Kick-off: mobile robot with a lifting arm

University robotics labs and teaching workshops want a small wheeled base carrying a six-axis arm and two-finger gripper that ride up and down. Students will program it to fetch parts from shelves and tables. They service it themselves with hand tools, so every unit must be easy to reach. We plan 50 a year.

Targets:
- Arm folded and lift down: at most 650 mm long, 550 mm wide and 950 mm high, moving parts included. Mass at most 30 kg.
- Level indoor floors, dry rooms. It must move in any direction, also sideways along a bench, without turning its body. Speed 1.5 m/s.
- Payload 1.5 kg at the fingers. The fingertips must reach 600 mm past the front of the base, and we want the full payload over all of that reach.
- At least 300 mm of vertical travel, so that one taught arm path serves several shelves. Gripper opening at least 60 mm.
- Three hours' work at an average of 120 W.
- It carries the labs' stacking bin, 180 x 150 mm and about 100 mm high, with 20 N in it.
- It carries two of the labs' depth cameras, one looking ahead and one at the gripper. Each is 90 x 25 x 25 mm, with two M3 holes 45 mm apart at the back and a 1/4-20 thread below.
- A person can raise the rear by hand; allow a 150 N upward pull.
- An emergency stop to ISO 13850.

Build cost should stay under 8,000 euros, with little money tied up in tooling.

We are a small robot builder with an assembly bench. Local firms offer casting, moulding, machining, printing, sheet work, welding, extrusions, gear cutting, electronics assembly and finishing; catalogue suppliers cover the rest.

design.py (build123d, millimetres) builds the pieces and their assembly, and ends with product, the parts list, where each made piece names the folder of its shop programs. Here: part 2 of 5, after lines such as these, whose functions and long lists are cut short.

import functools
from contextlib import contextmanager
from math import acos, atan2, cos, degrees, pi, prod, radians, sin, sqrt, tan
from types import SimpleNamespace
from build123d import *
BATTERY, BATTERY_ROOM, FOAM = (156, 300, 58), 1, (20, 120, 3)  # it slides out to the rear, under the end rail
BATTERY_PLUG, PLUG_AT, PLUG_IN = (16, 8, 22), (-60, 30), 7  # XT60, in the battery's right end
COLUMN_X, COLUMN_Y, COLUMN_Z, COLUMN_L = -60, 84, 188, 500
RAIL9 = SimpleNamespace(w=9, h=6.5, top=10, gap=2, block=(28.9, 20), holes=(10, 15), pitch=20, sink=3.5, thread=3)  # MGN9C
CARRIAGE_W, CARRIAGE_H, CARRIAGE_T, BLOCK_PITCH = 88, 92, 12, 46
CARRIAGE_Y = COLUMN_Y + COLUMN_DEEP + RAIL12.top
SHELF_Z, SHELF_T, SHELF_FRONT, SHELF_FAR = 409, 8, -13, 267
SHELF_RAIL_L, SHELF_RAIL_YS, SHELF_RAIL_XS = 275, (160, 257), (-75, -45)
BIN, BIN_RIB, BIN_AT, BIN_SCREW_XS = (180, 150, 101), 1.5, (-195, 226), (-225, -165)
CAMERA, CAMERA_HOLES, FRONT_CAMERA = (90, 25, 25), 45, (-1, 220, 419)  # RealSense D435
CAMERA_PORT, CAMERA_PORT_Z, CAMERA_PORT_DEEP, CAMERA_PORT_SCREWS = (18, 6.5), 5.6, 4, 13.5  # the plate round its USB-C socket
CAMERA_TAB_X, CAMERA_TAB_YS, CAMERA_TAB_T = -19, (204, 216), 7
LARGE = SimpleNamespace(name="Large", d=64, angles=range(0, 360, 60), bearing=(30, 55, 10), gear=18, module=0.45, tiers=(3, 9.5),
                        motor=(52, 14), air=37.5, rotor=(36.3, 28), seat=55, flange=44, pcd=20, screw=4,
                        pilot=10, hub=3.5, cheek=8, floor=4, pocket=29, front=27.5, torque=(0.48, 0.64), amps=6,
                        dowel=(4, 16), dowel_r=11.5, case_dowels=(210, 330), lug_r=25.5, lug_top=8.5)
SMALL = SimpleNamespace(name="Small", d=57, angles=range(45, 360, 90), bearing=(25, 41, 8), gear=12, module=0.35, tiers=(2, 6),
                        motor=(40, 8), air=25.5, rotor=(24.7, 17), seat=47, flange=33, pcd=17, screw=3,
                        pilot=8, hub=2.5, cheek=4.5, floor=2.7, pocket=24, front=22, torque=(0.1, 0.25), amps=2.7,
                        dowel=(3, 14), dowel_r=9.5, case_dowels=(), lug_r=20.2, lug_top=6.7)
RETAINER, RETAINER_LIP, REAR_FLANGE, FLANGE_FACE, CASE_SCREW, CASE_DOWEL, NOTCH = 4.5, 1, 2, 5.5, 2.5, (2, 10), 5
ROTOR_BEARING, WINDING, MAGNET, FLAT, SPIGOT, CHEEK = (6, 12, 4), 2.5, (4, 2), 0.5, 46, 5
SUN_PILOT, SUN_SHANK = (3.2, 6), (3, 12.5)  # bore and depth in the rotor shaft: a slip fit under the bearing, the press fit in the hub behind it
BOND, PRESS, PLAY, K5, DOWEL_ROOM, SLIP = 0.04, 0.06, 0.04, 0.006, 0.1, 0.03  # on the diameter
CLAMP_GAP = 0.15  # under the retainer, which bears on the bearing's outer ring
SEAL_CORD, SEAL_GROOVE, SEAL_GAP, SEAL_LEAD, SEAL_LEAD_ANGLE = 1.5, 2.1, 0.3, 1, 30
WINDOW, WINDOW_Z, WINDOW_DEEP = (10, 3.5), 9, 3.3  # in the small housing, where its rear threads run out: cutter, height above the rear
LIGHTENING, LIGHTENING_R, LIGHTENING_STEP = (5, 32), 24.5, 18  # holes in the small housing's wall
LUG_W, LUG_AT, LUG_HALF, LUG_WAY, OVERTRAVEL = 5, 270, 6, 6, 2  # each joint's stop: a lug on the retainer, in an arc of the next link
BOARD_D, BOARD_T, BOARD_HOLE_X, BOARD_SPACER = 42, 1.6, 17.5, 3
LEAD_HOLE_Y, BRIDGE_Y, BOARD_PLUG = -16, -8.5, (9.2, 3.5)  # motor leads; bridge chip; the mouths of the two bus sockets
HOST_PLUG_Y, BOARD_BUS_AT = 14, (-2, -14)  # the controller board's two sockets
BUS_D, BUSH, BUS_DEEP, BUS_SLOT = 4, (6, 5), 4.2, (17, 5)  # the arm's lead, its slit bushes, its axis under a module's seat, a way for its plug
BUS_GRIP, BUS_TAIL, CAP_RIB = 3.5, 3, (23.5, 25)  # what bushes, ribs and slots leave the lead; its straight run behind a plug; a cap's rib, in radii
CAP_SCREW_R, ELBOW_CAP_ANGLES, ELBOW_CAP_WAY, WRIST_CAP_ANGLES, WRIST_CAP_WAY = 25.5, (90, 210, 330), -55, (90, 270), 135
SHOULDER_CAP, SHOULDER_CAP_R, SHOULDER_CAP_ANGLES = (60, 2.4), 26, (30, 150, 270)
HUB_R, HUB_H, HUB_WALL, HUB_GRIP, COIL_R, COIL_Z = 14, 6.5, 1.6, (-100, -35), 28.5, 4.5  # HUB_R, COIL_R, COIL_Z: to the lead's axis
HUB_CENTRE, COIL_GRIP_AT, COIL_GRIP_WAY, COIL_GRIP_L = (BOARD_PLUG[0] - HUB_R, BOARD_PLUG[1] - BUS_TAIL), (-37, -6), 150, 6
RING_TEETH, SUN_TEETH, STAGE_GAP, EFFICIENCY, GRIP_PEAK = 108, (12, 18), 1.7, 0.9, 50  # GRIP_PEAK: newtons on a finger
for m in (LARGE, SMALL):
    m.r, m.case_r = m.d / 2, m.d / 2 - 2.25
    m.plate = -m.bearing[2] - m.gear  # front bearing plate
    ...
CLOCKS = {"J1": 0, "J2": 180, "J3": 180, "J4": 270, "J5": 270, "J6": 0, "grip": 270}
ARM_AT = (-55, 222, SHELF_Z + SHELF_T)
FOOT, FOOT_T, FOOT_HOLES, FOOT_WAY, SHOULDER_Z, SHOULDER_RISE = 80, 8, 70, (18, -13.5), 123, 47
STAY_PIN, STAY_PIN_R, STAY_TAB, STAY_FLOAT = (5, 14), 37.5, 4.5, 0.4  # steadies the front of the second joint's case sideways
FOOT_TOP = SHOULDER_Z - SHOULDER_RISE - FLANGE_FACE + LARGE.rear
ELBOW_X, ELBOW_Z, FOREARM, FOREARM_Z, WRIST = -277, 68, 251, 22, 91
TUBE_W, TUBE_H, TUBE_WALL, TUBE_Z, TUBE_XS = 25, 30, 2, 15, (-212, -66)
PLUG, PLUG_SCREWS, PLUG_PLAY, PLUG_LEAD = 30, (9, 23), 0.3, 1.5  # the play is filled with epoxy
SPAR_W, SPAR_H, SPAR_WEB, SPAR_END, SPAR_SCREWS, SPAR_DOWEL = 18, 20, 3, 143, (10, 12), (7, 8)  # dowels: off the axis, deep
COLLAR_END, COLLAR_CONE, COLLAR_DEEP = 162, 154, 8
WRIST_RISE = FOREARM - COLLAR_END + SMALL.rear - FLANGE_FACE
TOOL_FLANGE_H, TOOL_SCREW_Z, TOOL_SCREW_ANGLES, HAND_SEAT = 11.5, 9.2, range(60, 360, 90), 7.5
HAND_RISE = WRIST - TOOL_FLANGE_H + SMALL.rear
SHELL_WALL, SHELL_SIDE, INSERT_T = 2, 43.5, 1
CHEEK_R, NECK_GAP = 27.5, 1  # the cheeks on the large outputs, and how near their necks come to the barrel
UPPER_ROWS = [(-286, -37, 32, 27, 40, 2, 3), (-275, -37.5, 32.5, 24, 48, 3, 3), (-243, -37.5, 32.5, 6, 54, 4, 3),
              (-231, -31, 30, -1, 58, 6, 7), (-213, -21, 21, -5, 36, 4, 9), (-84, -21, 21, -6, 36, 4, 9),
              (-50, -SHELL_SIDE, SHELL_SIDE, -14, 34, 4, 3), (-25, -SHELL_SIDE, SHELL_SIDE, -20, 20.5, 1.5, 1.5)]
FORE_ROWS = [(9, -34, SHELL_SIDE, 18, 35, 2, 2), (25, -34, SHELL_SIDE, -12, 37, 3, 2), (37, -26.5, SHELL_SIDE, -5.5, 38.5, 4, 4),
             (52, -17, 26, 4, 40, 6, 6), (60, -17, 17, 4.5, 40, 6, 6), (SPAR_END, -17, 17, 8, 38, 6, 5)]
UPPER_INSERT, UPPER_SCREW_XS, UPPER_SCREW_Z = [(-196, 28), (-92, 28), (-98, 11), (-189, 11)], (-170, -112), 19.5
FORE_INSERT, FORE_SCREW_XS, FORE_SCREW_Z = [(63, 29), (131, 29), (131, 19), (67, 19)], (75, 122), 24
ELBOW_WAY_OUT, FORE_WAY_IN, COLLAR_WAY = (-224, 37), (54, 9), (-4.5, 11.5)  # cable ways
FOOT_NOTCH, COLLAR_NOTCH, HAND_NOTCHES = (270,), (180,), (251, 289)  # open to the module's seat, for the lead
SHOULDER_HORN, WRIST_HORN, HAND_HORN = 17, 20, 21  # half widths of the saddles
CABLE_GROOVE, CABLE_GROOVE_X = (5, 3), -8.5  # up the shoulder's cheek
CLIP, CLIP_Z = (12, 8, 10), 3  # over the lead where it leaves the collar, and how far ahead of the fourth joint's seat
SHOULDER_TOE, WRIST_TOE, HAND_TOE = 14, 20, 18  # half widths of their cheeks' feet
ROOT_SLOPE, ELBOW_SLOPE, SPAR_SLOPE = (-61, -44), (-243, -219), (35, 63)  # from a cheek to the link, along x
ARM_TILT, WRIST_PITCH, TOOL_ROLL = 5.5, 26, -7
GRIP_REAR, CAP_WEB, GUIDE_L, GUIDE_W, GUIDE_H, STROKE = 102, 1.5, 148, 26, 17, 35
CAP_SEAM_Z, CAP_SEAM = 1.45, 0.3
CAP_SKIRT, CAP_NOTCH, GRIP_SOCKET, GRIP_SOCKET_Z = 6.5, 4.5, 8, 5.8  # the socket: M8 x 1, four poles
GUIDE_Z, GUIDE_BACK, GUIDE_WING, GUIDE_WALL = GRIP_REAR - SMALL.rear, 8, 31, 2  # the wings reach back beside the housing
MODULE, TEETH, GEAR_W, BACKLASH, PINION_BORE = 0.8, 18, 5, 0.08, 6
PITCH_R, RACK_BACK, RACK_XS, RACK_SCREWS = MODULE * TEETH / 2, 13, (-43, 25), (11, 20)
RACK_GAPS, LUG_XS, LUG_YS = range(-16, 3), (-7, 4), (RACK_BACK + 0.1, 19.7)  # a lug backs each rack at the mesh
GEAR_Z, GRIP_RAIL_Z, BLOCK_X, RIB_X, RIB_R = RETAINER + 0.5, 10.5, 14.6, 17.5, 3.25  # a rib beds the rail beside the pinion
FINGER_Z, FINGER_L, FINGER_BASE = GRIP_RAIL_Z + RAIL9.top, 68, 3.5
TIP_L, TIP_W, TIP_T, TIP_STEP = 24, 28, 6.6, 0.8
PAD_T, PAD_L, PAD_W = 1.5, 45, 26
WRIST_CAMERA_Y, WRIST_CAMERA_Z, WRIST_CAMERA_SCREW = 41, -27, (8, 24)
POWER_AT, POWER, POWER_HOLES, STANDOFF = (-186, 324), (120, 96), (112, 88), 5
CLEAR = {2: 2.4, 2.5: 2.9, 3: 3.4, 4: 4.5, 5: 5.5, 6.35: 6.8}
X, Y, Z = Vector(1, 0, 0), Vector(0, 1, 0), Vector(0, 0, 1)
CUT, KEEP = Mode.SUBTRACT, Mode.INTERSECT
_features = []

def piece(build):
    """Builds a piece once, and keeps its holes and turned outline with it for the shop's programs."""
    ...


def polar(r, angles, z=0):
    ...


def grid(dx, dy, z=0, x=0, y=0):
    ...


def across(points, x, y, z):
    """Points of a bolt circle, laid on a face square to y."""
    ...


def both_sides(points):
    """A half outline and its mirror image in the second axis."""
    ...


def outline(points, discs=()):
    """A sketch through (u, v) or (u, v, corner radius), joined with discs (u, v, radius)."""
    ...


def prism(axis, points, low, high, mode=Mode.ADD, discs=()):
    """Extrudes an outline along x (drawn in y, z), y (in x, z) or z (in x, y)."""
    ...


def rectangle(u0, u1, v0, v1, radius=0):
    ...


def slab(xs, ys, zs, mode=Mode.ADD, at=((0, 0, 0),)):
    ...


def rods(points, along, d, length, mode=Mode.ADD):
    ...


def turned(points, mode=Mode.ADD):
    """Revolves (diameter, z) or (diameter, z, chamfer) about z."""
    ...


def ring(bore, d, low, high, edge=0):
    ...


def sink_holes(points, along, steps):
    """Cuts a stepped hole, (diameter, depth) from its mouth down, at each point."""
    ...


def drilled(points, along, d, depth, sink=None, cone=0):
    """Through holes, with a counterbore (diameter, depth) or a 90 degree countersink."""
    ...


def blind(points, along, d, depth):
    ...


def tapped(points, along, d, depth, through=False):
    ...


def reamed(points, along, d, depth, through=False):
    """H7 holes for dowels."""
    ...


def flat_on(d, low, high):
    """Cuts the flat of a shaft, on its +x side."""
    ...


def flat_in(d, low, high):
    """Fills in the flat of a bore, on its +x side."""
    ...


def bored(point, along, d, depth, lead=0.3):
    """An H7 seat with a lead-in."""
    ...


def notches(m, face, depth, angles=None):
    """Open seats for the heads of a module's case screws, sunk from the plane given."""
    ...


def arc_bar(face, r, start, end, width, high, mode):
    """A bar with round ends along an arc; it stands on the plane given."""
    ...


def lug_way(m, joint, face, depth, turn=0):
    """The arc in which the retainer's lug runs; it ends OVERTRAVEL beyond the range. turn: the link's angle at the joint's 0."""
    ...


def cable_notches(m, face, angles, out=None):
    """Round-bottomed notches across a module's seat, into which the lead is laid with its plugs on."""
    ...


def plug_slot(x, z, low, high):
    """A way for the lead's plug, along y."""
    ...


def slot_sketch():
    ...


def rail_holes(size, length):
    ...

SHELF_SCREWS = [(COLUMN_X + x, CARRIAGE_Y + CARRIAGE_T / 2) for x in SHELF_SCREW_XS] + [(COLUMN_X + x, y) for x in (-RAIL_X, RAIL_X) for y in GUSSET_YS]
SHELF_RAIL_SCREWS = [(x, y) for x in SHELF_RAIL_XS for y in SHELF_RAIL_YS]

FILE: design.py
@piece
def make_shelf_plate():
    with BuildPart() as part:
        prism("z", rectangle(COLUMN_X - CARRIAGE_W / 2, SHELF_FRONT, CARRIAGE_Y, SHELF_FAR, 3), 0, SHELF_T)
        rods([ARM_AT[:2]], Z, SPIGOT, SHELF_T, CUT)
        drilled([(x, y, SHELF_T) for x, y in SHELF_SCREWS], -Z, CLEAR[4], SHELF_T, sink=(8, 2.5))
        drilled([(x, y, SHELF_T) for x, y in SHELF_RAIL_SCREWS], -Z, CLEAR[5], SHELF_T, sink=(10, 3))
        tapped(grid(FOOT_HOLES, FOOT_HOLES, SHELF_T, *ARM_AT[:2]), -Z, 5, SHELF_T, through=True)
        tapped([(CAMERA_TAB_X, y, SHELF_T) for y in CAMERA_TAB_YS], -Z, 3, SHELF_T, through=True)
    return part.part


@piece
def make_bin():
    with BuildPart() as part:
        x, y, h = BIN[0] / 2, BIN[1] / 2, BIN[2]
        prism("z", rectangle(-x + 8, x - 8, -y + 15, y - 15, 5), 0, h)
        for low, high in ((0, 4), (h - 3, h)):
            prism("z", rectangle(-x, x, -y, y, 12), low, high)
        for s in (-1, 1):
            for sunk, low, high in ((BIN_RIB, h - 28, h - 3), (0, h - 11, h - 11 + BIN_RIB)):  # the collar round each end, and its rib
                u, v, r = s * (x - sunk), y - sunk, 12 - sunk
                prism("z", [(s * (x - 16), -v), (u, -v, r), (u, v, r), (s * (x - 16), v)], low, high)
            slab((s * (x - 18), s * (x - 15.5)), (-y, y), (4, h - 3))
            slab((s * (x - 8), s * x), (-y + 30, y - 30), (h - 28, h - 6), CUT)
        prism("z", rectangle(-x + 10, x - 10, -y + 17, y - 17, 4), 4, h, CUT)
        prism("z", rectangle(-x + 6, x - 6, -y + 9, y - 9, 7), h - 1.5, h, CUT)
        rods([(sx - BIN_AT[0], sy - BIN_AT[1]) for sx in BIN_SCREW_XS for sy in SHELF_RAIL_YS], Z, CLEAR[5], 4, CUT)
    return part.part


@piece
def make_camera():
    """It looks along +z; y is up."""
    with BuildPart() as part:
        x, y, deep = CAMERA[0] / 2, CAMERA[1] / 2, CAMERA[2]
        prism("z", rectangle(-x, x, -y, y, 11), 0, deep)
        fillet(part.edges().group_by(Axis.Z)[0], 3.5)
        prism("z", rectangle(1.5 - x, x - 1.5, 1.5 - y, y - 1.5, 9.5), deep - 1, deep, CUT)
        slab((-0.6, 0.6), (y - 1, y), (5, 11), CUT, at=[(2.9 * k, dy, 0) for k in range(-11, 12) for dy in (0, 1 - 2 * y)])
        port = Plane((CAMERA_PORT_DEEP - x, 0, CAMERA_PORT_Z), z_dir=-X, x_dir=Y)
        with BuildSketch(port):
            RectangleRounded(*CAMERA_PORT, 2)
        extrude(amount=CAMERA_PORT_DEEP, mode=CUT)
        with BuildSketch(port):
            SlotOverall(8.9, 3.2)  # USB-C
            with GridLocations(CAMERA_PORT_SCREWS, 0, 2, 1):
                Circle(1)
        extrude(amount=-5, mode=CUT)
        tapped([(s * CAMERA_HOLES / 2, 0, 0) for s in (-1, 1)], Z, 3, 4)
        tapped([(0, -y, deep - 9)], Y, 6.35, 7)  # 1/4-20 tripod thread
    return part.part


@piece
def make_camera_window():
    with BuildPart() as part:
        x, y, deep = CAMERA[0] / 2 - 1.5, CAMERA[1] / 2 - 1.5, CAMERA[2]
        prism("z", rectangle(-x, x, -y, y, 9.5), deep - 1, deep)
        rods([(u, 0, deep) for u in (-32.5, -17.5, 11.5, 32.5)], -Z, 9, 0.4, CUT)
    return part.part


@piece
def make_front_camera_bracket():
    with BuildPart() as part:
        x, y, z = FRONT_CAMERA[0], FRONT_CAMERA[1], FRONT_CAMERA[2] - SHELF_Z
        prism("x", rectangle(y - 34, y + 40, -CAMERA_TAB_T, z + 6, 3), x - 5, x)
        slab((CAMERA_TAB_X - 5, x - 5), (CAMERA_TAB_YS[0] - 6, CAMERA_TAB_YS[1] + 6), (-CAMERA_TAB_T, 0))
        rods([(CAMERA_TAB_X, v, 0) for v in CAMERA_TAB_YS], -Z, CLEAR[3], CAMERA_TAB_T, CUT)
        rods([(x, y + s * CAMERA_HOLES / 2, z) for s in (-1, 1)], -X, CLEAR[3], 5, CUT)
    return part.part


@piece
def make_limit_switch():
    """Its seat lies at z = 0; the sensing head overhangs towards +y."""
    with BuildPart() as part:
        prism("x", [(-7, 0), (9, 0), (9, 5), (22, 5), (22, 11), (5, 11), (5, 3), (-7, 3)], -6, 6)
        rods([(0, 0)], Z, CLEAR[3], 3, CUT)
    return part.part


# ---------------------------------------------------------------- joint modules
def output_screws(m, z=0):
    return polar(m.pcd / 2, range(0, 360, 60), z)


def output_dowels(m, z=0):
    return polar(m.dowel_r, (90, 270), z)


@piece
def make_housing(m):
    with BuildPart() as part:
        bore, stator, front, rear = m.bearing[1], m.motor[0] + BOND, -RETAINER_LIP - CLAMP_GAP, m.rear + REAR_FLANGE
        seat = m.wall + 3.2
        turned([(m.d, front, 0.4), (m.d, rear, 0.4), (m.seat, rear, 0.3), (m.seat, seat), (stator, seat, 0.3), (stator, m.stack),
                (m.motor[0] - 2.6, m.stack), (m.motor[0] - 2.6, m.plate - 2), (bore, m.plate - 2), (bore, front, 0.3)])
        tapped(polar(m.case_r, m.angles, front), -Z, CASE_SCREW, 7)
        tapped(polar(m.case_r, m.angles, rear), Z, CASE_SCREW, WINDOW_Z - REAR_FLANGE, through=m is SMALL)
        if m is LARGE:
            reamed(polar(m.case_r, m.case_dowels, rear), Z, CASE_DOWEL[0], CASE_DOWEL[1] / 2 - 1)
        else:
            angles = [a + 45 + k * LIGHTENING_STEP for a in m.angles for k in (-1, 0, 1)]
            blind(polar(LIGHTENING_R, angles, front), -Z, *LIGHTENING)
            rods(window_cutters(m), Z, *WINDOW, CUT)
    return part.part


def window_cutters(m):
    return polar(m.r - WINDOW_DEEP + WINDOW[0] / 2, m.angles, m.rear + WINDOW_Z)


@piece
def make_retainer(m):
    """Its lip centres it on the bearing; its lug is what is left of a turned ring."""
    with BuildPart() as part:
        bore, inner, outer = m.flange + SEAL_GAP, 2 * m.lug_r - LUG_W, 2 * m.lug_r + LUG_W
        turned([(bore, 0, 0.5), (m.bearing[1], 0), (m.bearing[1], -RETAINER_LIP, 0.3), (m.d, -RETAINER_LIP, 0.4), (m.d, RETAINER, 0.4),
                (outer, RETAINER), (outer, m.lug_top), (inner, m.lug_top), (inner, RETAINER), *seal_lead_in(m)])
        rods([(0, 0, RETAINER)], Z, m.d, m.lug_top, CUT)
        stop_lug(m)
        retainer_screws(m)
    return part.part


def seal_lead_in(m):
    """On the retainer's top edge, which meets the O-ring first: its mouth is wider than the ring."""
    bore = m.flange + SEAL_GAP
    return [(bore + 2 * SEAL_LEAD * tan(radians(SEAL_LEAD_ANGLE)), RETAINER), (bore, RETAINER - SEAL_LEAD)]


def stop_lug(m):
    arc_bar(Plane.XY.offset(RETAINER), m.lug_r, LUG_AT - LUG_HALF, LUG_AT + LUG_HALF, LUG_W, m.lug_top - RETAINER, Mode.ADD)


def retainer_screws(m):
    notches(m, Plane.XY.offset(RETAINER), CASE_SCREW)
    drilled(polar(m.case_r, m.angles, RETAINER - CASE_SCREW), -Z, CLEAR[CASE_SCREW], RETAINER - CASE_SCREW + RETAINER_LIP)


@piece
def make_shoulder_retainer():
    """The second joint's retainer. A radial slot in its tab slides on a pin in the saddle, which so steadies the case without straining it."""
    with BuildPart() as part:
        m, pin = LARGE, polar(STAY_PIN_R, [LUG_AT])[0]
        spread = degrees(acos((m.r - STAY_TAB) / STAY_PIN_R))
        sides = (LUG_AT - spread, LUG_AT + spread)
        rim, tip = polar(m.r, sides), [Vector(pin) + Vector(p) for p in polar(STAY_TAB, sides)]
        prism("z", [(0, 0), rim[0][:2], tuple(tip[0])[:2], tuple(tip[1])[:2], rim[1][:2]], -RETAINER_LIP, RETAINER, discs=[(0, 0, m.r), (*pin[:2], STAY_TAB)])
        bored((0, 0, -RETAINER_LIP), Z, m.bearing[1], RETAINER_LIP)
        bored((0, 0, 0), Z, m.flange + SEAL_GAP, RETAINER, lead=0.5)
        sink_holes([(0, 0, RETAINER)], -Z, [(d, RETAINER - z) for d, z in seal_lead_in(m)])
        stop_lug(m)
        retainer_screws(m)
        with BuildSketch(Plane.XY.offset(-RETAINER_LIP)):
            with Locations(pin[:2]):
                SlotCenterToCenter(2 * STAY_FLOAT, STAY_PIN[0] + SLIP, rotation=LUG_AT)
        extrude(amount=RETAINER + RETAINER_LIP, mode=CUT)
    return part.part


def flange_foot(m):
    """Spigot in the bearing, and the land that clamps its inner ring."""
    bore, land = m.bearing[0], m.bearing[0] + 0.3 * (m.bearing[1] - m.bearing[0])
    return [(0, 0.5 - m.hub), (bore + PRESS / 4, 0.5 - m.hub, 0.4), (bore + PRESS / 4, 0), (land, 0), (land, 0.4), (m.flange, 0.4)]


def seal_groove(m):
    return [(m.flange, 1.4), (m.flange - SEAL_GROOVE, 1.4), (m.flange - SEAL_GROOVE, 3.4), (m.flange, 3.4)]


@piece
def make_output_flange(m):
    with BuildPart() as part:
        pilot = m.pilot - PLAY
        turned([*flange_foot(m), *seal_groove(m), (m.flange, FLANGE_FACE, 0.3), (pilot, FLANGE_FACE), (pilot, FLANGE_FACE + 2, 0.4), (0, FLANGE_FACE + 2)])
        drilled(output_screws(m, FLANGE_FACE), -Z, CLEAR[m.screw], FLANGE_FACE + m.hub - 0.5)
        reamed(output_dowels(m, FLANGE_FACE), -Z, m.dowel[0], FLANGE_FACE + m.hub - 0.5, through=True)
    return part.part


@piece
def make_tool_flange():
    with BuildPart() as part:
        m, d = SMALL, SPIGOT - PLAY
        floor = FLANGE_FACE + m.floor
        under = TOOL_FLANGE_H - CAP_SKIRT
        turned([*flange_foot(m), *seal_groove(m), (m.flange, under), (d, under, 0.3), (d, TOOL_FLANGE_H, 0.5), (m.pocket, TOOL_FLANGE_H, 0.3), (m.pocket, floor), (0, floor)])
        lug_way(m, "J6", Plane.XY.offset(under), m.lug_top + 0.2 - under, 90)
        drilled(output_screws(m, floor), -Z, CLEAR[m.screw], floor + m.hub - 0.5)
        reamed(output_dowels(m, floor), -Z, m.dowel[0], floor + m.hub - 0.5, through=True)
        for p in polar(d / 2, TOOL_SCREW_ANGLES, TOOL_SCREW_Z):
            tapped([p], -Vector(*p[:2]).normalized(), 3, 6)
    return part.part


@piece
def make_pinion_flange():
    with BuildPart() as part:
        m, stub = SMALL, PINION_BORE - 2 * BOND
        turned([*flange_foot(m), (m.flange, RETAINER, 0.3), (9, RETAINER), (9, GEAR_Z), (stub, GEAR_Z), (stub, GEAR_Z + GEAR_W, 0.4), (0, GEAR_Z + GEAR_W)])
        flat_on(stub, GEAR_Z, GEAR_Z + GEAR_W)
        drilled(output_screws(m, RETAINER), -Z, CLEAR[m.screw], RETAINER + m.hub - 0.5, sink=(6.2, 2.3))
    return part.part


@piece
def make_front_plate(m):
    with BuildPart() as part:
        z, d, (_, seat, width) = m.plate, m.bearing[1] - BOND, ROTOR_BEARING
        turned([(seat - 1.6, z), (d, z, 0.3), (d, z - 2, 0.3), (seat + 5, z - 2), (seat + 5, z - 1 - width, 0.3), (seat, z - 1 - width, 0.3), (seat, z - 1), (seat - 1.6, z - 1)])
    return part.part


@piece
def make_rear_plate(m):
    """It slides into the housing; the case screws pass through its flange, and clock and clamp it."""
    with BuildPart() as part:
        z, d, (_, seat, width), pilot, flange = m.back, m.seat - PLAY, ROTOR_BEARING, SPIGOT - PLAY, m.rear + REAR_FLANGE
        turned([(seat, z, 0.3), (seat + 5, z, 0.3), (seat + 5, m.wall + 3), (d, m.wall + 3, 0.4), (d, flange), (m.d, flange, 0.3), (m.d, m.rear, 0.3),
                (pilot, m.rear), (pilot, m.rear - 2, 0.3), (BOARD_D + 1, m.rear - 2), (BOARD_D + 1, m.wall), (seat - 1.6, m.wall),
                (seat - 1.6, z - width - 0.2), (seat, z - width - 0.2)])
        tapped([(s * BOARD_HOLE_X, 0, m.wall) for s in (-1, 1)], Z, 2, 3, through=True)
        drilled([(0, LEAD_HOLE_Y, m.wall)], Z, 7, 3)
        drilled(polar(m.case_r, m.angles, m.rear), Z, CLEAR[CASE_SCREW], REAR_FLANGE)
        if m.case_dowels:
            drilled(polar(m.case_r, m.case_dowels, m.rear), Z, CASE_DOWEL[0] + DOWEL_ROOM, REAR_FLANGE)
    return part.part


@piece
def make_rotor_shaft(m):
    """Of aluminium, so that it doesn't short the field of the magnet in its end."""
    with BuildPart() as part:
        journal, hub, (bore, deep), pocket = ROTOR_BEARING[0] + K5, m.rotor[1] - BOND, SUN_SHANK, MAGNET[0] + 0.1
        nose, front, floor = m.plate + 0.3, m.plate - 1 - ROTOR_BEARING[2], m.wall + MAGNET[1] - 0.5
        slip, step = SUN_PILOT[0], nose - SUN_PILOT[1]
        seat = [(slip, step), (bore, step), (bore, nose - deep - 0.5), (bore - 0.2, nose - deep - 0.5), (bore - 0.2, nose - deep - 1.5), (0, nose - deep - 2.3)]
        turned([(slip, nose, 0.2), (journal, nose, 0.3), (journal, front), (7.2, front), (7.2, m.stack), (hub, m.stack, 0.4), (hub, m.back + 1),
                (hub + 2, m.back + 1), (hub + 2, m.back + 0.2), (7.2, m.back + 0.2), (7.2, m.back), (journal, m.back), (journal, m.wall, 0.2),
                (pocket, m.wall), (pocket, floor), (0, floor), *seat[::-1]])
    return part.part


@piece
def make_stator_stack(m):
    with BuildPart() as part:
        ring(m.air, m.motor[0], m.stack - m.motor[1], m.stack)
    return part.part


@piece
def make_stator_winding(m):
    with BuildPart() as part:
        ring(m.air + 1, m.motor[0] - 4, 0, WINDING, 1)
    return part.part


@piece
def make_rotor_ring(m):
    with BuildPart() as part:
        ring(m.rotor[1], m.rotor[0], m.stack - m.motor[1], m.stack)
    return part.part


@piece
def make_roller_ring(m, outer):
    """One ring of the crossed roller bearing; the rollers are drawn with the inner one."""
    with BuildPart() as part:
        bore, d, width = m.bearing
        mid, gap = (bore + d) / 2 - 1, 0.06 * outer
        race = [(mid + 2 * outer, 0), (mid + 2 * outer, -1), (mid + gap, -1.5), (mid + gap, -width / 2 + 2), (mid + 4 + gap, -width / 2), (mid + gap, -width / 2 - 2),
                (mid + gap, 1.5 - width), (mid + 2 * outer, 1 - width), (mid + 2 * outer, -width)]
        turned([*race, (d if outer else bore, -width, 0.3), (d if outer else bore, 0, 0.3)])
    return part.part


@piece
def make_ring_gear(m):
    with BuildPart() as part:
        ring(RING_TEETH * m.module, m.bearing[1] - BOND, m.plate, -m.bearing[2], 0.3)
    return part.part


@piece
def make_sun_gear(m, first):
    """Cut on a shank: its plain pilot slides through the rotor shaft's journal, and its knurled end is pressed into the hub."""
    with BuildPart() as part:
        (teeth, _, high), shank, nose = stages(m)[first], SUN_SHANK[0] + PLAY, m.plate + 0.3
        d, pilot, step, end = teeth * m.module, SUN_PILOT[0] - SLIP, nose - SUN_PILOT[1] + 0.5, nose - SUN_SHANK[1]
        turned([(0, end), (shank, end, 0.3), (shank, step), (pilot, step), (pilot, nose), (d, nose), (d, high, 0.2), (0, high)])
    return part.part


def stages(m):
    """Each stage's sun teeth, and the two faces of its planets."""
    second = m.plate + 0.5 + m.tiers[0] + STAGE_GAP
    return [(SUN_TEETH[0], m.plate + 0.5, second - STAGE_GAP), (SUN_TEETH[1], second, second + m.tiers[1])]


def reduction(first):
    return prod(1 + RING_TEETH // teeth for teeth in SUN_TEETH[first:])


@piece
def make_planet_carrier(m, first):
    # The wheels are drawn as plain discs at their pitch circles, and all stages as one with the last carrier
    with BuildPart() as part:
        bore, width, (_, low, high) = m.bearing[0], m.bearing[2], stages(m)[1]
        land = bore + 0.3 * (m.bearing[1] - bore)
        turned([(0, -m.hub), (bore, -m.hub, 0.4), (bore, -width), (land, -width), (land, high + 0.2), (0, high + 0.2)])
        for teeth, z0, z1 in stages(m)[first:]:
            planets, d = polar((RING_TEETH + teeth) * m.module / 4, (30, 150, 270), z0), (RING_TEETH - teeth) * m.module / 2 - 0.2
            rods(planets, Z, d, z1 - z0)
            rods(planets, Z, d / 3, z1 - z0 + 0.4)
        if not first:  # the first carrier, with the second sun
            rods([(0, 0, low - STAGE_GAP + 0.2)], Z, land, STAGE_GAP - 0.4)
            rods([(0, 0, low - 0.2)], Z, SUN_TEETH[1] * m.module, high - low + 0.4)
        rods(output_dowels(m, -m.hub), -Z, m.dowel[0] + DOWEL_ROOM, 4.5, CUT)
        rods(points := output_screws(m, -m.hub), -Z, m.screw, depth := 2 * m.screw + 0.5, CUT)
        _features.extend(dict(kind="tapped", at=Vector(p), along=-Z, d=m.screw, depth=depth) for p in points)
    return part.part


@piece
def make_round_board(pegs):
    with BuildPart() as part:
        rods([(0, 0)], Z, BOARD_D, BOARD_T)
        rods([(-BOARD_HOLE_X, 0), (BOARD_HOLE_X, 0)], Z, 2.2, BOARD_T, CUT)
        if pegs:  # of an upright Micro-Fit 3.0 socket
            rods([(s * 6, HOST_PLUG_Y - 2.44) for s in (-1, 1)], Z, 1.02, BOARD_T, CUT)
    return part.part


# ---------------------------------------------------------------- arm links
def case_cheek(m, x, z, cap):
    """Seat of a module's rear face in a cheek on the -y side."""
    inner = m.front + m.rear
    outer = inner - CHEEK
    bored((x, inner, z), -Y, SPIGOT, CHEEK)
    notches(m, Plane.XZ.offset(-outer).shift_origin((x, outer, z)), CASE_SCREW)
    drilled(across(polar(m.case_r, m.angles), x, outer + CASE_SCREW, z), Y, CLEAR[CASE_SCREW], CHEEK - CASE_SCREW)
    if m.case_dowels:
        drilled(across(polar(m.case_r, [-a - CLOCKS["J2"] for a in m.case_dowels]), x, outer, z), Y, CASE_DOWEL[0] + DOWEL_ROOM, CHEEK)
    if cap:
        tapped(across(polar(CAP_SCREW_R, cap), x, outer, z), Y, CASE_SCREW, CHEEK, through=True)


def output_cheek(m, z):
    """Seat of a module's output flange in a cheek on the +y side."""
    inner = m.front + FLANGE_FACE
    rods([(0, inner + m.floor, z)], Y, m.pocket, m.cheek, CUT)
    bored((0, inner, z), Y, m.pilot, m.floor)
    drilled(across(output_screws(m), 0, inner + m.floor, z), -Y, CLEAR[m.screw], m.floor)
    drilled(across(output_dowels(m), 0, inner + m.floor, z), -Y, m.dowel[0] + DOWEL_ROOM, m.floor)


def saddle(m, rise, rim, horn, toe, cheek):
    """A round foot, a saddle under the barrel that lies across it, and a cheek between the two y given."""
    r, waist = m.r, rise - sqrt(m.r ** 2 - horn ** 2)
    sides = both_sides([(r, 0), (r, rim), (horn, waist)])
    prism("y", sides, -r - CHEEK, r + CHEEK)
    rods([(0, -r - CHEEK, rise)], Y, m.d + 1, 2 * (r + CHEEK), CUT)
    side = 1 if cheek[0] > 0 else -1
    edge = max(map(abs, cheek))
    slab((-r - 1, r + 1), (side * min(map(abs, cheek)), side * (r + CHEEK)), (0, rise), CUT)
    prism("y", both_sides([(r, 0), (r, rim), (horn, waist, 4)]), *cheek, discs=[(0, rise, r)])
    touch = atan2(edge, toe) - acos(r / sqrt(edge ** 2 + toe ** 2))
    plan = both_sides([(r * cos(touch), side * r * sin(touch)), (toe, side * edge)])
    waste = outline(rectangle(-2 * r, 2 * r, -2 * r, 2 * r)).cut(outline(plan, [(0, 0, r)]))
    extrude(waste, waist + 0.5, dir=Z, mode=CUT)


STAY_FACE, STAY_PIN_Y = LARGE.front - RETAINER_LIP - 0.5, LARGE.front + RETAINER - STAY_PIN[1]


@piece
def make_saddle_bracket(m, joint, rise, rim, horn, toe, cap):
    """Stands on one module's output and carries the next one's case."""
    with BuildPart() as part:
        inner = m.front + m.rear
        saddle(m, rise, rim, horn, toe, (inner - CHEEK, inner))
        case_cheek(m, 0, rise, cap)
        if m is LARGE:
            slab((-CABLE_GROOVE[0] / 2, CABLE_GROOVE[0] / 2), (0, CABLE_GROOVE[1]), (-1, rise), CUT, at=[(CABLE_GROOVE_X, inner - CHEEK, 0)])
            tapped(across(polar(SHOULDER_CAP_R, SHOULDER_CAP_ANGLES), 0, inner - CHEEK, rise), Y, 3, CHEEK, through=True)
            slab((-m.r, m.r), (STAY_FACE, m.r), (rise - STAY_PIN_R - STAY_TAB - 0.5, rise), CUT)
            reamed([(0, STAY_FACE, rise - STAY_PIN_R)], -Y, STAY_PIN[0], STAY_FACE - STAY_PIN_Y)
        lug_way(m, joint, Plane.XY, m.lug_top + 0.3 - FLANGE_FACE)
        rods([(0, 0, m.floor)], Z, m.pocket, rise - m.floor - m.r / 2, CUT)
        bored((0, 0, 0), Z, m.pilot, m.floor)
        drilled(output_screws(m), Z, CLEAR[m.screw], m.floor)
        drilled(output_dowels(m), Z, m.dowel[0] + DOWEL_ROOM, m.floor)
    return part.part


def make_shoulder_bracket():
    return make_saddle_bracket(LARGE, "J1", SHOULDER_RISE, 6, SHOULDER_HORN, SHOULDER_TOE, ())


def make_wrist_bracket():
    return make_saddle_bracket(SMALL, "J4", WRIST_RISE, 9, WRIST_HORN, WRIST_TOE, [a + 90 for a in WRIST_CAP_ANGLES])


@piece
def make_hand_bracket():
    """Hangs on the fifth joint's output and carries the sixth one's case."""
    with BuildPart() as part:
        m = SMALL
        inner = m.front + FLANGE_FACE
        saddle(m, HAND_RISE, 9, HAND_HORN, HAND_TOE, (inner, inner + m.cheek))
        output_cheek(m, HAND_RISE)
        bored((0, 0, 0), Z, SPIGOT, 6.5)
        deep = 20
        drilled(polar(m.case_r, m.angles, deep), -Z, CLEAR[CASE_SCREW], deep, sink=(6.2, deep - HAND_SEAT))
        cable_notches(m, Plane((0, 0, 0), x_dir=X, z_dir=-Z), [-a for a in HAND_NOTCHES])
        lug_way(m, "J5", Plane((0, inner, HAND_RISE), x_dir=X, z_dir=Y), m.lug_top + 0.3 - FLANGE_FACE, -90)
    return part.part


@piece
def make_arm_foot():
    with BuildPart() as part:
        m = LARGE
        prism("z", rectangle(-FOOT / 2, FOOT / 2, -FOOT / 2, FOOT / 2, 2), 0, FOOT_T)
        rods([(0, 0, FOOT_T)], Z, m.d, FOOT_TOP - FOOT_T)
        bored((0, 0, FOOT_TOP), -Z, SPIGOT, FOOT_TOP - 6)
        rods([(0, 0)], Z, SPIGOT, BOARD_SPACER, CUT)
        rods([(0, FOOT_WAY[1])], Z, FOOT_WAY[0], 2 * BOARD_SPACER, CUT)
        tapped([(s * BOARD_HOLE_X, 0, BOARD_SPACER) for s in (-1, 1)], Z, 2, 3, through=True)
        drilled(polar(m.case_r, m.angles), Z, CLEAR[CASE_SCREW], FOOT_TOP, sink=(5, FOOT_T - 1))
        drilled(polar(m.case_r, m.case_dowels, FOOT_TOP), -Z, CASE_DOWEL[0] + DOWEL_ROOM, FOOT_TOP)
        drilled(grid(FOOT_HOLES, FOOT_HOLES, FOOT_T), -Z, CLEAR[5], FOOT_T)
        cable_notches(m, Plane.XY.offset(FOOT_TOP), FOOT_NOTCH, FOOT / 2)
    return part.part


PLUG_Y, PLUG_TOP = TUBE_W / 2 - TUBE_WALL - PLUG_PLAY / 2, TUBE_Z + TUBE_H / 2 - TUBE_WALL
PLUG_LOW = TUBE_Z - TUBE_H / 2 + TUBE_WALL + PLUG_PLAY
PLUG_XS = [TUBE_XS[0] + x for x in PLUG_SCREWS], [TUBE_XS[1] - x for x in PLUG_SCREWS]


def plug_tip(end, way):
    """The end of a plug's outline, from the top down, with its lead-ins."""
    back = end - way * PLUG_LEAD
    return [(back, PLUG_TOP), (end, PLUG_TOP - PLUG_LEAD), (end, PLUG_LOW + PLUG_LEAD), (back, PLUG_LOW)]


def plug_seat(xs):
    """The tube butts on a shoulder at each side, and two screws draw the plug's top against its wall: that sets length and twist."""
    slab(TUBE_XS, (PLUG_Y, TUBE_W), (0, TUBE_H), CUT, at=[(0, 0, 0), (0, -PLUG_Y - TUBE_W, 0)])
    tapped([(x, 0, PLUG_TOP) for x in xs], -Z, 4, 10)


def stop_flanks(joint, turn=0):
    """Opens a large output's cheek for the retainer's lug; what is left ends in the joint's two stops."""
    lug_way(LARGE, joint, Plane((0, LARGE.front + FLANGE_FACE, 0), x_dir=X, z_dir=Y), LARGE.cheek, turn)


@piece
def make_root_bracket():
    """The upper arm's end on the shoulder's output."""
    with BuildPart() as part:
        m, end, side = LARGE, TUBE_XS[1] - PLUG, TUBE_W / 2
        inner = m.front + FLANGE_FACE
        neck = [(-62, PLUG_LOW, 12), (-44, -11.5, 10), (-21, -17.5), (0, 0), (-18, 20.7), (-24, 17.5, 10), (-47, PLUG_TOP, 10)]
        prism("y", [*plug_tip(end, -1), *neck], -side, inner + m.cheek, discs=[(0, 0, CHEEK_R)])
        prism("z", [(end, -side), (m.r, -side), (m.r, inner + m.cheek), (ROOT_SLOPE[1], inner + m.cheek, 4), (ROOT_SLOPE[0], side, 8), (end, side)], -m.r, m.r, KEEP)
        rods([(0, inner, 0)], -Y, m.d + 2 * NECK_GAP, inner + side, CUT)
        output_cheek(m, 0)
        stop_flanks("J2", -ARM_TILT)
        plug_seat(PLUG_XS[1])
    return part.part


@piece
def make_elbow_bracket():
    """The upper arm's end that carries the elbow's case."""
    with BuildPart() as part:
        m, end, side = LARGE, TUBE_XS[0] + PLUG, TUBE_W / 2
        inner = m.front + m.rear
        neck, heel = [(-226, PLUG_LOW, 10), *plug_tip(end, 1)[::-1], (-228, PLUG_TOP, 10)], (-286, 37.3)
        prism("y", [*neck, (-251, 50), (ELBOW_X, ELBOW_Z), (-274, heel[1] + (PLUG_LOW - heel[1]) / 5)], inner, side)
        rods([(ELBOW_X, inner, ELBOW_Z)], Y, m.d + 1, m.d, CUT)
        prism("y", [*neck, (-251, 50, 3), (ELBOW_X, ELBOW_Z), heel], inner - CHEEK, inner, discs=[(ELBOW_X, ELBOW_Z, m.r)])
        prism("z", [(end, side), (-320, side), (-320, inner - CHEEK), (ELBOW_SLOPE[0], inner - CHEEK, 4), (ELBOW_SLOPE[1], -side, 8), (end, -side)], 0, 110, KEEP)
        case_cheek(m, ELBOW_X, ELBOW_Z, ELBOW_CAP_ANGLES)
        plug_seat(PLUG_XS[0])
    return part.part


@piece
def make_upper_arm_tube():
    with BuildPart() as part:
        y, z = TUBE_W / 2, TUBE_H / 2
        prism("x", rectangle(-y, y, -z, z), *TUBE_XS)
        prism("x", rectangle(TUBE_WALL - y, y - TUBE_WALL, TUBE_WALL - z, z - TUBE_WALL), *TUBE_XS, CUT)
        drilled([(x, 0, z) for x in PLUG_XS[0] + PLUG_XS[1]], -Z, CLEAR[4], TUBE_WALL)
        for s in (-1, 1):
            tapped([(x, s * y, UPPER_SCREW_Z - TUBE_Z) for x in UPPER_SCREW_XS], Y * -s, 2, TUBE_WALL, through=True)
    return part.part


@piece
def make_forearm_spar():
    with BuildPart() as part:
        m, y, low, high = LARGE, SPAR_W / 2, FOREARM_Z - SPAR_H / 2, FOREARM_Z + SPAR_H / 2
        inner = m.front + FLANGE_FACE
        neck = [(20, high, 8), (12.5, 25.6, 3), (8, 26.2), (0, 0), (26, -8.5), (35, -3, 10), (52, low, 10)]
        prism("y", [(SPAR_END, low), (SPAR_END, high), *neck], -y, inner + m.cheek, discs=[(0, 0, CHEEK_R)])
        prism("z", [(SPAR_END, -y), (SPAR_END, y), (SPAR_SLOPE[1], y, 8), (SPAR_SLOPE[0], inner + m.cheek, 4), (-m.r, inner + m.cheek), (-m.r, -y)], -m.r, 40, KEEP)
        rods([(0, inner, 0)], -Y, m.d + 2 * NECK_GAP, inner + y, CUT)
        output_cheek(m, 0)
        stop_flanks("J3")
        window = rectangle(FORE_SCREW_XS[0] + 7, FORE_SCREW_XS[1] - 7, low + 3, high - 3, 5)
        for s in (-1, 1):
            prism("y", window, *sorted((s * SPAR_WEB / 2, s * y)), CUT)
        tapped([(x, y, FORE_SCREW_Z) for x in FORE_SCREW_XS], -Y, 3, SPAR_W, through=True)
        tapped([(SPAR_END, v, FOREARM_Z + w) for v, w, _ in grid(*SPAR_SCREWS)], -X, 3, 8)
        reamed([(SPAR_END, 0, FOREARM_Z + s * SPAR_DOWEL[0]) for s in (-1, 1)], -X, SMALL.dowel[0], SPAR_DOWEL[1])
    return part.part


@piece
def make_wrist_collar():
    """z runs along the forearm from the spar's end."""
    with BuildPart() as part:
        m, face = SMALL, COLLAR_END - SPAR_END
        floor = face - COLLAR_DEEP
        turned([(0, 0), (40, 0), (m.d, COLLAR_CONE - SPAR_END), (m.d, face, 0.4), (SPIGOT, face, 0.3), (SPIGOT, floor), (0, floor)])
        notches(m, Plane((0, 0, 3), z_dir=-Z, x_dir=X), face - 12)
        drilled(polar(m.case_r, m.angles, face), -Z, CLEAR[CASE_SCREW], 9)
        drilled(grid(*SPAR_SCREWS[::-1], floor), -Z, CLEAR[3], floor, sink=(6.2, 2))
        reamed([(s * SPAR_DOWEL[0], 0, 0) for s in (-1, 1)], Z, m.dowel[0] + SLIP, m.dowel[1] - SPAR_DOWEL[1] + 0.5)
        extrude(Pos(*COLLAR_WAY) * slot_sketch(), floor, dir=Z, mode=CUT)
        cable_notches(m, Plane.XY.offset(face), COLLAR_NOTCH)
    return part.part


def shell_loft(rows, wall=0):
    sections = []
    for k, (x, y0, y1, z0, z1, upper, lower) in enumerate(rows):
        near = [r for r in (rows[max(k - 1, 0)], rows[min(k + 1, len(rows) - 1)]) if r[0] != x]
        lean = [max(sqrt(1 + ((r[i] - rows[k][i]) / (r[0] - x)) ** 2) for r in near) for i in range(1, 5)]
        y0, y1, z0, z1 = (v + s * wall * min(f, 1.4) for v, s, f in zip((y0, y1, z0, z1), (1, -1, 1, -1), lean))
        upper, lower = (max(c - 0.6 * wall, 0.5) for c in (upper, lower))
        x += wall / 2 * ((k == len(rows) - 1) - (k == 0))
        points = [(y0 + lower, z0), (y1 - lower, z0), (y1, z0 + lower), (y1, z1 - upper), (y1 - upper, z1), (y0 + upper, z1), (y0, z1 - upper), (y0, z0 + lower)]
        sections.append(Wire.make_polygon([(x, y, z) for y, z in points]))
    return Solid.make_loft(sections, ruled=True)

def shell_fixing(side, face, seat, insert, xs, z, screw):
    """Screw bosses under the insert, down to the link; then the half on that side is kept."""
    prism("y", insert, *sorted((side * (face - SHELL_WALL - INSERT_T), side * (face - 1))))
    rods([(x, side * seat, z) for x in xs], Y * side, 10, face - seat - 1)
    prism("y", insert, *sorted((side * (face - INSERT_T), side * (face + 1))), CUT)
    drilled([(x, side * (face - INSERT_T), z) for x in xs], Y * -side, CLEAR[screw], face - seat, sink=(6.4, face - INSERT_T - seat - 3))
    slab((-400, 400), (side * 0.1, side * 60), (-100, 150), KEEP)


COIL_GRIP = Plane.XZ.offset(SHELL_SIDE - SHELL_WALL).location * Pos(*COIL_GRIP_AT) * Rot(0, 0, COIL_GRIP_WAY)


@piece
def make_upper_shell(side):
    with BuildPart() as part:
        m = LARGE
        near, far = m.front + m.rear - CHEEK - 1.7, m.front + FLANGE_FACE + 0.5
        add(shell_loft(UPPER_ROWS))
        rods([(0, -SHELL_SIDE, 0)], Y, m.d + 2, 2 * SHELL_SIDE)
        add(shell_loft(UPPER_ROWS, SHELL_WALL), mode=CUT)
        rods([(0, SHELL_WALL - SHELL_SIDE, 0)], Y, m.d + 2 - 2 * SHELL_WALL, 2 * (SHELL_SIDE - SHELL_WALL), CUT)
        rods([(0, near, 0)], Y, m.d + 9, far - near, CUT)
        rods([(ELBOW_X, -50, ELBOW_Z)], Y, m.d + 4, 100, CUT)
        prism("y", [(-300, 20), (-276, 20), (-276, 26), (-240, 24, 6), (-222, 30, 4), (-229, 70), (-300, 70)], -50, -16, CUT)  # opening for the elbow bracket
        plug_slot(*ELBOW_WAY_OUT, 15, 35)
        with BuildSketch(Plane(COIL_GRIP)):  # two jaws hold the coil's outer end
            with GridLocations(0, BUS_GRIP + SHELL_WALL, 1, 2):
                RectangleRounded(COIL_GRIP_L, SHELL_WALL, 0.8)
        extrude(amount=-BUS_D - 1)
        shell_fixing(side, UPPER_ROWS[4][2], TUBE_W / 2, UPPER_INSERT, UPPER_SCREW_XS, UPPER_SCREW_Z, 2)
    return part.part


@piece
def make_forearm_shell(side):
    with BuildPart() as part:
        m = LARGE
        far = m.front + FLANGE_FACE + 0.5
        rows = [*FORE_ROWS[:-1], (SPAR_END - 0.4, *FORE_ROWS[-1][1:])]
        add(shell_loft(rows))
        rods([(0, far, 0)], Y, m.d - 2, SHELL_SIDE - far)
        add(shell_loft(rows, SHELL_WALL) & Solid.make_box(200, 100, 100, Plane((12, -50, -50))), mode=CUT)
        rods([(0, far, 0)], Y, m.d - 2 - 2 * SHELL_WALL, SHELL_SIDE - SHELL_WALL - far, CUT)
        prism("y", [(0, 0), (0, 24), (15, 33), (36.5, 33), (36.5, -2.5), (26, -9)], 0, SHELL_SIDE - SHELL_WALL, CUT)
        rods([(0, -50, 0)], Y, m.d + 2, 50 + far, CUT)
        cheek = m.front + FLANGE_FACE + m.cheek
        rods([(0, cheek, 0)], Y, m.pocket + 8, SHELL_SIDE - cheek)  # a land that bears on the spar's cheek
        rods([(0, cheek, 0)], Y, m.pocket + 1, SHELL_SIDE - SHELL_WALL - cheek, CUT)
        plug_slot(*FORE_WAY_IN, 5, SHELL_SIDE)
        shell_fixing(side, FORE_ROWS[-1][2], SPAR_W / 2, FORE_INSERT, FORE_SCREW_XS, FORE_SCREW_Z, 3)
    return part.part


@piece
def make_insert(points):
    with BuildPart() as part:
        extrude(offset(outline(points), -0.3, kind=Kind.INTERSECTION, mode=Mode.PRIVATE), INSERT_T, dir=Z)
    return part.part


@piece
def make_joint_cap(m, screws, way):
    """Covers a joint's board; a raised channel, open underneath, is set over the two leads, towards the angle given, and its rib presses them on the cheek."""
    with BuildPart() as part:
        d, wide = max(m.d - 1, SMALL.d), 2 * BUS_D + 0.6
        turned([(0, 4), (d, 4, 1), (d, 0), (SPIGOT - 2, 0), (SPIGOT - 2, 2.5), (0, 2.5)])
        with BuildSketch(Plane.XY.offset(4)):
            Circle(m.r / 2)
            with Locations(Rot(0, 0, way) * Pos(m.r / 2 - 2.5, 0)):
                SlotCenterToCenter(m.r - 12, 13)
        extrude(amount=3.5)
        with BuildSketch():
            Circle(m.r / 2 - 3)
            with Locations(Rot(0, 0, way) * Pos(m.r / 2, 0)):
                Rectangle(m.d / 2 + 2, wide)
        extrude(amount=6, mode=CUT)
        with Locations(Rot(0, 0, way)):
            slab(CAP_RIB, (-wide / 2, wide / 2), (BUS_GRIP, 6))
        rods([(0, 0, 4)], Z, 9, 4, CUT)
        drilled(polar(CAP_SCREW_R, screws, 4), -Z, CLEAR[CASE_SCREW], 4, sink=(4.8, 0.5))
    return part.part


@piece
def make_shoulder_cap():
    """Presses the lead that arrives into the cheek's groove. The one that leaves is threaded through a slot, which grips it, and coils round the hub."""
    with BuildPart() as part:
        (d, t), hub, half = SHOULDER_CAP, Plane.XY.shift_origin((*HUB_CENTRE, 0)), CABLE_GROOVE[0] / 2
        turned([(0, t), (d, t, 0.4), (d, 0), (SPIGOT - 2, 0), (SPIGOT - 2, t / 2), (0, t / 2)])
        slab((CABLE_GROOVE_X - half, CABLE_GROOVE_X + half), (-d / 2, 0), (0, BUS_GRIP - CABLE_GROOVE[1]), CUT)
        rods([(*HUB_CENTRE, t)], Z, 2 * HUB_R - BUS_GRIP + 0.5, HUB_H - t)
        arc_bar(hub.offset(t), HUB_R + BUS_GRIP / 2 + HUB_WALL / 2, *HUB_GRIP, HUB_WALL, HUB_H - t, Mode.ADD)
        with BuildSketch(hub):
            with BuildLine(mode=Mode.PRIVATE) as way:
                Line((HUB_R, BUS_SLOT[0] - BUS_TAIL), (HUB_R, 0))  # long enough to pass the plug
                CenterArc((0, 0), HUB_R, 0, HUB_GRIP[0] + 10)
            SlotArc(way.wire(), BUS_GRIP)
        extrude(amount=HUB_H, mode=CUT)
        drilled(polar(SHOULDER_CAP_R, SHOULDER_CAP_ANGLES, t), -Z, CLEAR[3], t, cone=HEADS["ISO10642"][3][0])
    return part.part


@piece
def make_cable_clip():
    """Sits on a small module's barrel, which lies along z, and grips the lead by its sides."""
    with BuildPart() as part:
        (wide, high, long), r = CLIP, SMALL.r
        prism("z", rectangle(-r - high, 2 - r, -wide / 2, wide / 2, 1.5), 0, long)
        rods([(0, 0)], Z, SMALL.d, long, CUT)
        prism("z", rectangle(1.4 - r - high, 3 - r, -BUS_GRIP / 2, BUS_GRIP / 2), 0, long, CUT)
    return part.part


# ---------------------------------------------------------------- gripper
@piece
def make_gripper_cap():
    """z = 0 lies on the tool flange's face."""
    with BuildPart() as part:
        m, skirt, face = SMALL, -CAP_SKIRT, GRIP_REAR - WRIST
        seam = [(m.d, CAP_SEAM_Z - CAP_SEAM), (m.d - 2 * CAP_SEAM, CAP_SEAM_Z), (m.d, CAP_SEAM_Z + CAP_SEAM)]
        turned([(0, 0), (SPIGOT, 0), (SPIGOT, skirt, 0.4), (m.d, skirt, 0.4), *seam, (m.d, face, 0.4), (SPIGOT, face, 0.3), (SPIGOT, CAP_WEB), (0, CAP_WEB)])
        notches(m, Plane((0, 0, skirt), z_dir=-Z, x_dir=X), CAP_NOTCH)
        drilled(polar(m.case_r, m.angles, skirt + CAP_NOTCH), Z, CLEAR[CASE_SCREW], face - skirt - CAP_NOTCH)
        for p in polar(m.r, TOOL_SCREW_ANGLES, TOOL_SCREW_Z - TOOL_FLANGE_H):
            drilled([p], -Vector(*p[:2]).normalized(), CLEAR[3], (m.d - SPIGOT) / 2 + 0.3, cone=HEADS["ISO10642"][3][0])
        tapped([(-m.r, 0, GRIP_SOCKET_Z)], X, GRIP_SOCKET, (m.d - SPIGOT) / 2 + 0.5, through=True)
    return part.part


@piece
def make_gripper_socket():
    """Its flange seats at z = 0."""
    with BuildPart() as part:
        turned([(5, -5), (GRIP_SOCKET, -5, 0.4), (GRIP_SOCKET, 0), (10.5, 0), (10.5, 2, 0.4), (GRIP_SOCKET, 2), (GRIP_SOCKET, 7, 0.4), (0, 7), (0, 0), (5, 0)])
    return part.part


@piece
def make_gripper_plug():
    """Angled; its lead leaves along +x."""
    with BuildPart() as part:
        turned([(0, 7), (GRIP_SOCKET, 7), (GRIP_SOCKET, 2.5), (10, 2.5, 0.3), (10, 7.5, 0.3), (9, 7.5), (9, 14.5, 1.5), (0, 14.5)])
        rods([(0, 0, 11)], X, 6, 11)
    return part.part


GRIP_RAIL_SCREWS = [x for x in rail_holes(RAIL9, GUIDE_L) if abs(x) > RIB_X]


@piece
def make_guide_frame():
    """Retains the gripper module's bearing and is centred on it; two ribs bed the rail between the end blocks."""
    with BuildPart() as part:
        m, x, y, rib = SMALL, GUIDE_L / 2, GUIDE_W / 2, RAIL9.w / 2
        corner, inner = sqrt(m.r ** 2 - y ** 2), BLOCK_X + RAIL9.block[0] / 2 + STROKE
        prism("z", both_sides([(corner, -y, 4.5), (x, -y, 1), (x, y, 1), (corner, y, 4.5)]), -GUIDE_BACK, GUIDE_H, discs=[(0, 0, m.r)])
        slab((-GUIDE_WING, GUIDE_WING), (-m.d, m.d), (-GUIDE_BACK, -RETAINER_LIP), CUT)
        slab((-inner, inner), (-m.d, m.d), (GRIP_RAIL_Z, GUIDE_H), CUT)
        slab((-x, x), (-rib - 0.1, rib + 0.1), (GRIP_RAIL_Z, GUIDE_H), CUT)
        lanes = [(inner, -m.d), (inner, -rib, RIB_R), (RIB_X, -rib), (RIB_X, rib), (inner, rib, RIB_R), (inner, m.d)]
        prism("z", both_sides(lanes), RETAINER, GRIP_RAIL_Z, CUT)
        for s in (-1, 1):
            slab([s * u for u in LUG_XS], [s * v for v in LUG_YS], (RETAINER, GRIP_RAIL_Z))
        for u, v, _ in grid(GUIDE_WING + GUIDE_WALL + inner, 2 * (rib + RIB_R)):  # lightening pockets
            with BuildSketch(Plane.XY.offset(GUIDE_WALL - GUIDE_BACK)):
                with Locations((u, v)):
                    SlotOverall(inner - GUIDE_WING - GUIDE_WALL, 2 * RIB_R)
            extrude(amount=RETAINER + GUIDE_BACK - GUIDE_WALL, mode=CUT)
        rods([(0, 0)], Z, m.flange + SEAL_GAP, GEAR_Z, CUT)
        bored((0, 0, -RETAINER_LIP), Z, m.bearing[1], RETAINER_LIP)
        retainer_screws(m)
        tapped([(u, 0, GRIP_RAIL_Z) for u in GRIP_RAIL_SCREWS], -Z, 3, 6)
        tapped([(s * WRIST_CAMERA_SCREW[0], WRIST_CAMERA_SCREW[1], RETAINER) for s in (-1, 1)], -Z, CASE_SCREW, RETAINER + RETAINER_LIP, through=True)
    return part.part


@piece
def make_pinion():
    with BuildPart() as part:
        pressure = radians(20)
        base, tip, root = PITCH_R * cos(pressure), PITCH_R + MODULE, PITCH_R - 1.25 * MODULE
        involute = lambda a: tan(a) - a
        half = lambda r: (pi * MODULE / 2 - BACKLASH) / (2 * PITCH_R) + involute(pressure) - involute(acos(min(base / r, 1)))
        spot = lambda r, s: (r * cos(s * half(r)), r * sin(s * half(r)))
        with BuildSketch() as tooth:
            with BuildLine():
                for s in (-1, 1):
                    Line(spot(root - 0.1, s), spot(base, s))
                    ThreePointArc(spot(base, s), spot((base + tip) / 2, s), spot(tip, s))
                ThreePointArc(spot(tip, -1), (tip, 0), spot(tip, 1))
                Line(spot(root - 0.1, -1), spot(root - 0.1, 1))
            make_face()
        part.pending_faces.clear()
        part.pending_face_planes.clear()
        with BuildSketch():
            Circle(root)
            with PolarLocations(0, TEETH):
                add(tooth.sketch)
            Circle(PINION_BORE / 2, mode=CUT)
        extrude(amount=GEAR_W)
        flat_in(PINION_BORE, 0, GEAR_W)
    return part.part


@piece
def make_rack():
    """Its teeth point to -y, and its pitch line lies at y = PITCH_R."""
    with BuildPart() as part:
        tip, root, slope = PITCH_R - MODULE, PITCH_R + 1.25 * MODULE, tan(radians(20))
        slab(RACK_XS, (tip, RACK_BACK), (0, GEAR_W))
        gap = outline(both_sides([(pi * MODULE / 4 + MODULE * slope, tip), (pi * MODULE / 4 - 1.25 * MODULE * slope, root)]))
        extrude([(Pos(k * pi * MODULE, 0) * gap).face() for k in RACK_GAPS], GEAR_W, dir=Z, mode=CUT)
        tapped([(x, RACK_BACK, GEAR_W / 2) for x in RACK_SCREWS], -Y, 2, RACK_BACK - tip, through=True)
    return part.part


@piece
def make_finger():
    """The one on +x; z = 0 lies on its block."""
    with BuildPart() as part:
        tip, pad = FINGER_L - TIP_L, FINGER_L - PAD_L
        prism("y", [(0.3, 0), (33, 0), (32, 7, 2), (15, 24, 45), (TIP_T - TIP_STEP, tip - 2), (TIP_T, tip - 2), (TIP_T, FINGER_L - 1.5), (TIP_T - 1.5, FINGER_L),
                    (PAD_T, FINGER_L), (PAD_T, pad), (0.3, pad)], -20, 20)
        prism("x", both_sides([(18, 0), (18, 5), (TIP_W / 2 - TIP_STEP, tip - 2), (TIP_W / 2, tip - 2), (TIP_W / 2, FINGER_L, 2)]), 0, 40, KEEP)
        prism("x", both_sides([(13, FINGER_BASE), (13, 8), (4, tip - 5, 2)]), 4.5, 40, CUT)
        screws = grid(*RAIL9.holes, 0, BLOCK_X)
        rods([(x, y, FINGER_BASE) for x, y, _ in screws], Z, 6, tip - FINGER_BASE - 1, CUT)
        rods(screws, Z, CLEAR[3], FINGER_BASE, CUT)
        rack = GEAR_Z - FINGER_Z
        slab((RACK_SCREWS[0] - 5, RACK_XS[1]), (RACK_BACK, RACK_BACK + 3.5), (rack, 0))
        rods([(x, RACK_BACK, rack + GEAR_W / 2) for x in RACK_SCREWS], Y, CLEAR[2], 3.5, CUT)
    return part.part


@piece
def make_finger_pad():
    with BuildPart() as part:
        prism("z", rectangle(-PAD_L / 2, PAD_L / 2, -PAD_W / 2, PAD_W / 2, 2), 0, PAD_T)
    return part.part


@piece
def make_wrist_camera_bracket():
    with BuildPart() as part:
        top, (x, y) = WRIST_CAMERA_Y, WRIST_CAMERA_SCREW
        prism("x", [(y - 4, RETAINER), (top - 4, RETAINER, 3.5), (top - 4, WRIST_CAMERA_Z + 5), (top, WRIST_CAMERA_Z + 5), (top, RETAINER + 4, 2), (y - 4, RETAINER + 4)], -13, 13)
        drilled([(s * x, y, RETAINER + 4) for s in (-1, 1)], -Z, CLEAR[CASE_SCREW], 4)
        drilled([(0, top - 4, WRIST_CAMERA_Z + CAMERA[2] - 9)], Y, CLEAR[6.35], 4, cone=12.4)
    return part.part


# ---------------------------------------------------------------- electrics
@piece
def make_battery():
    with BuildPart() as part:
        (x, y), (u, v), (w, h, _) = (size / 2 for size in BATTERY[:2]), PLUG_AT, BATTERY_PLUG
        prism("y", rectangle(-x, x, 0, BATTERY[2], 5), -y, y)
        slab((-x - 1, -x), (30 - y, 51 - y), (20, 35))  # its switch and its charging socket face the rear
        rods([(-x, 70 - y, 27.5)], X, 6, 9, CUT)
        slab((u - w / 2, u + w / 2), (-y, PLUG_IN - y), (v - h / 2, v + h / 2), CUT)
    return part.part


@piece
def make_power_board():
    with BuildPart() as part:
        slab((-POWER[0] / 2, POWER[0] / 2), (-POWER[1] / 2, POWER[1] / 2), (0, BOARD_T))
        rods(grid(*POWER_HOLES), Z, 3.2, BOARD_T, CUT)
    return part.part
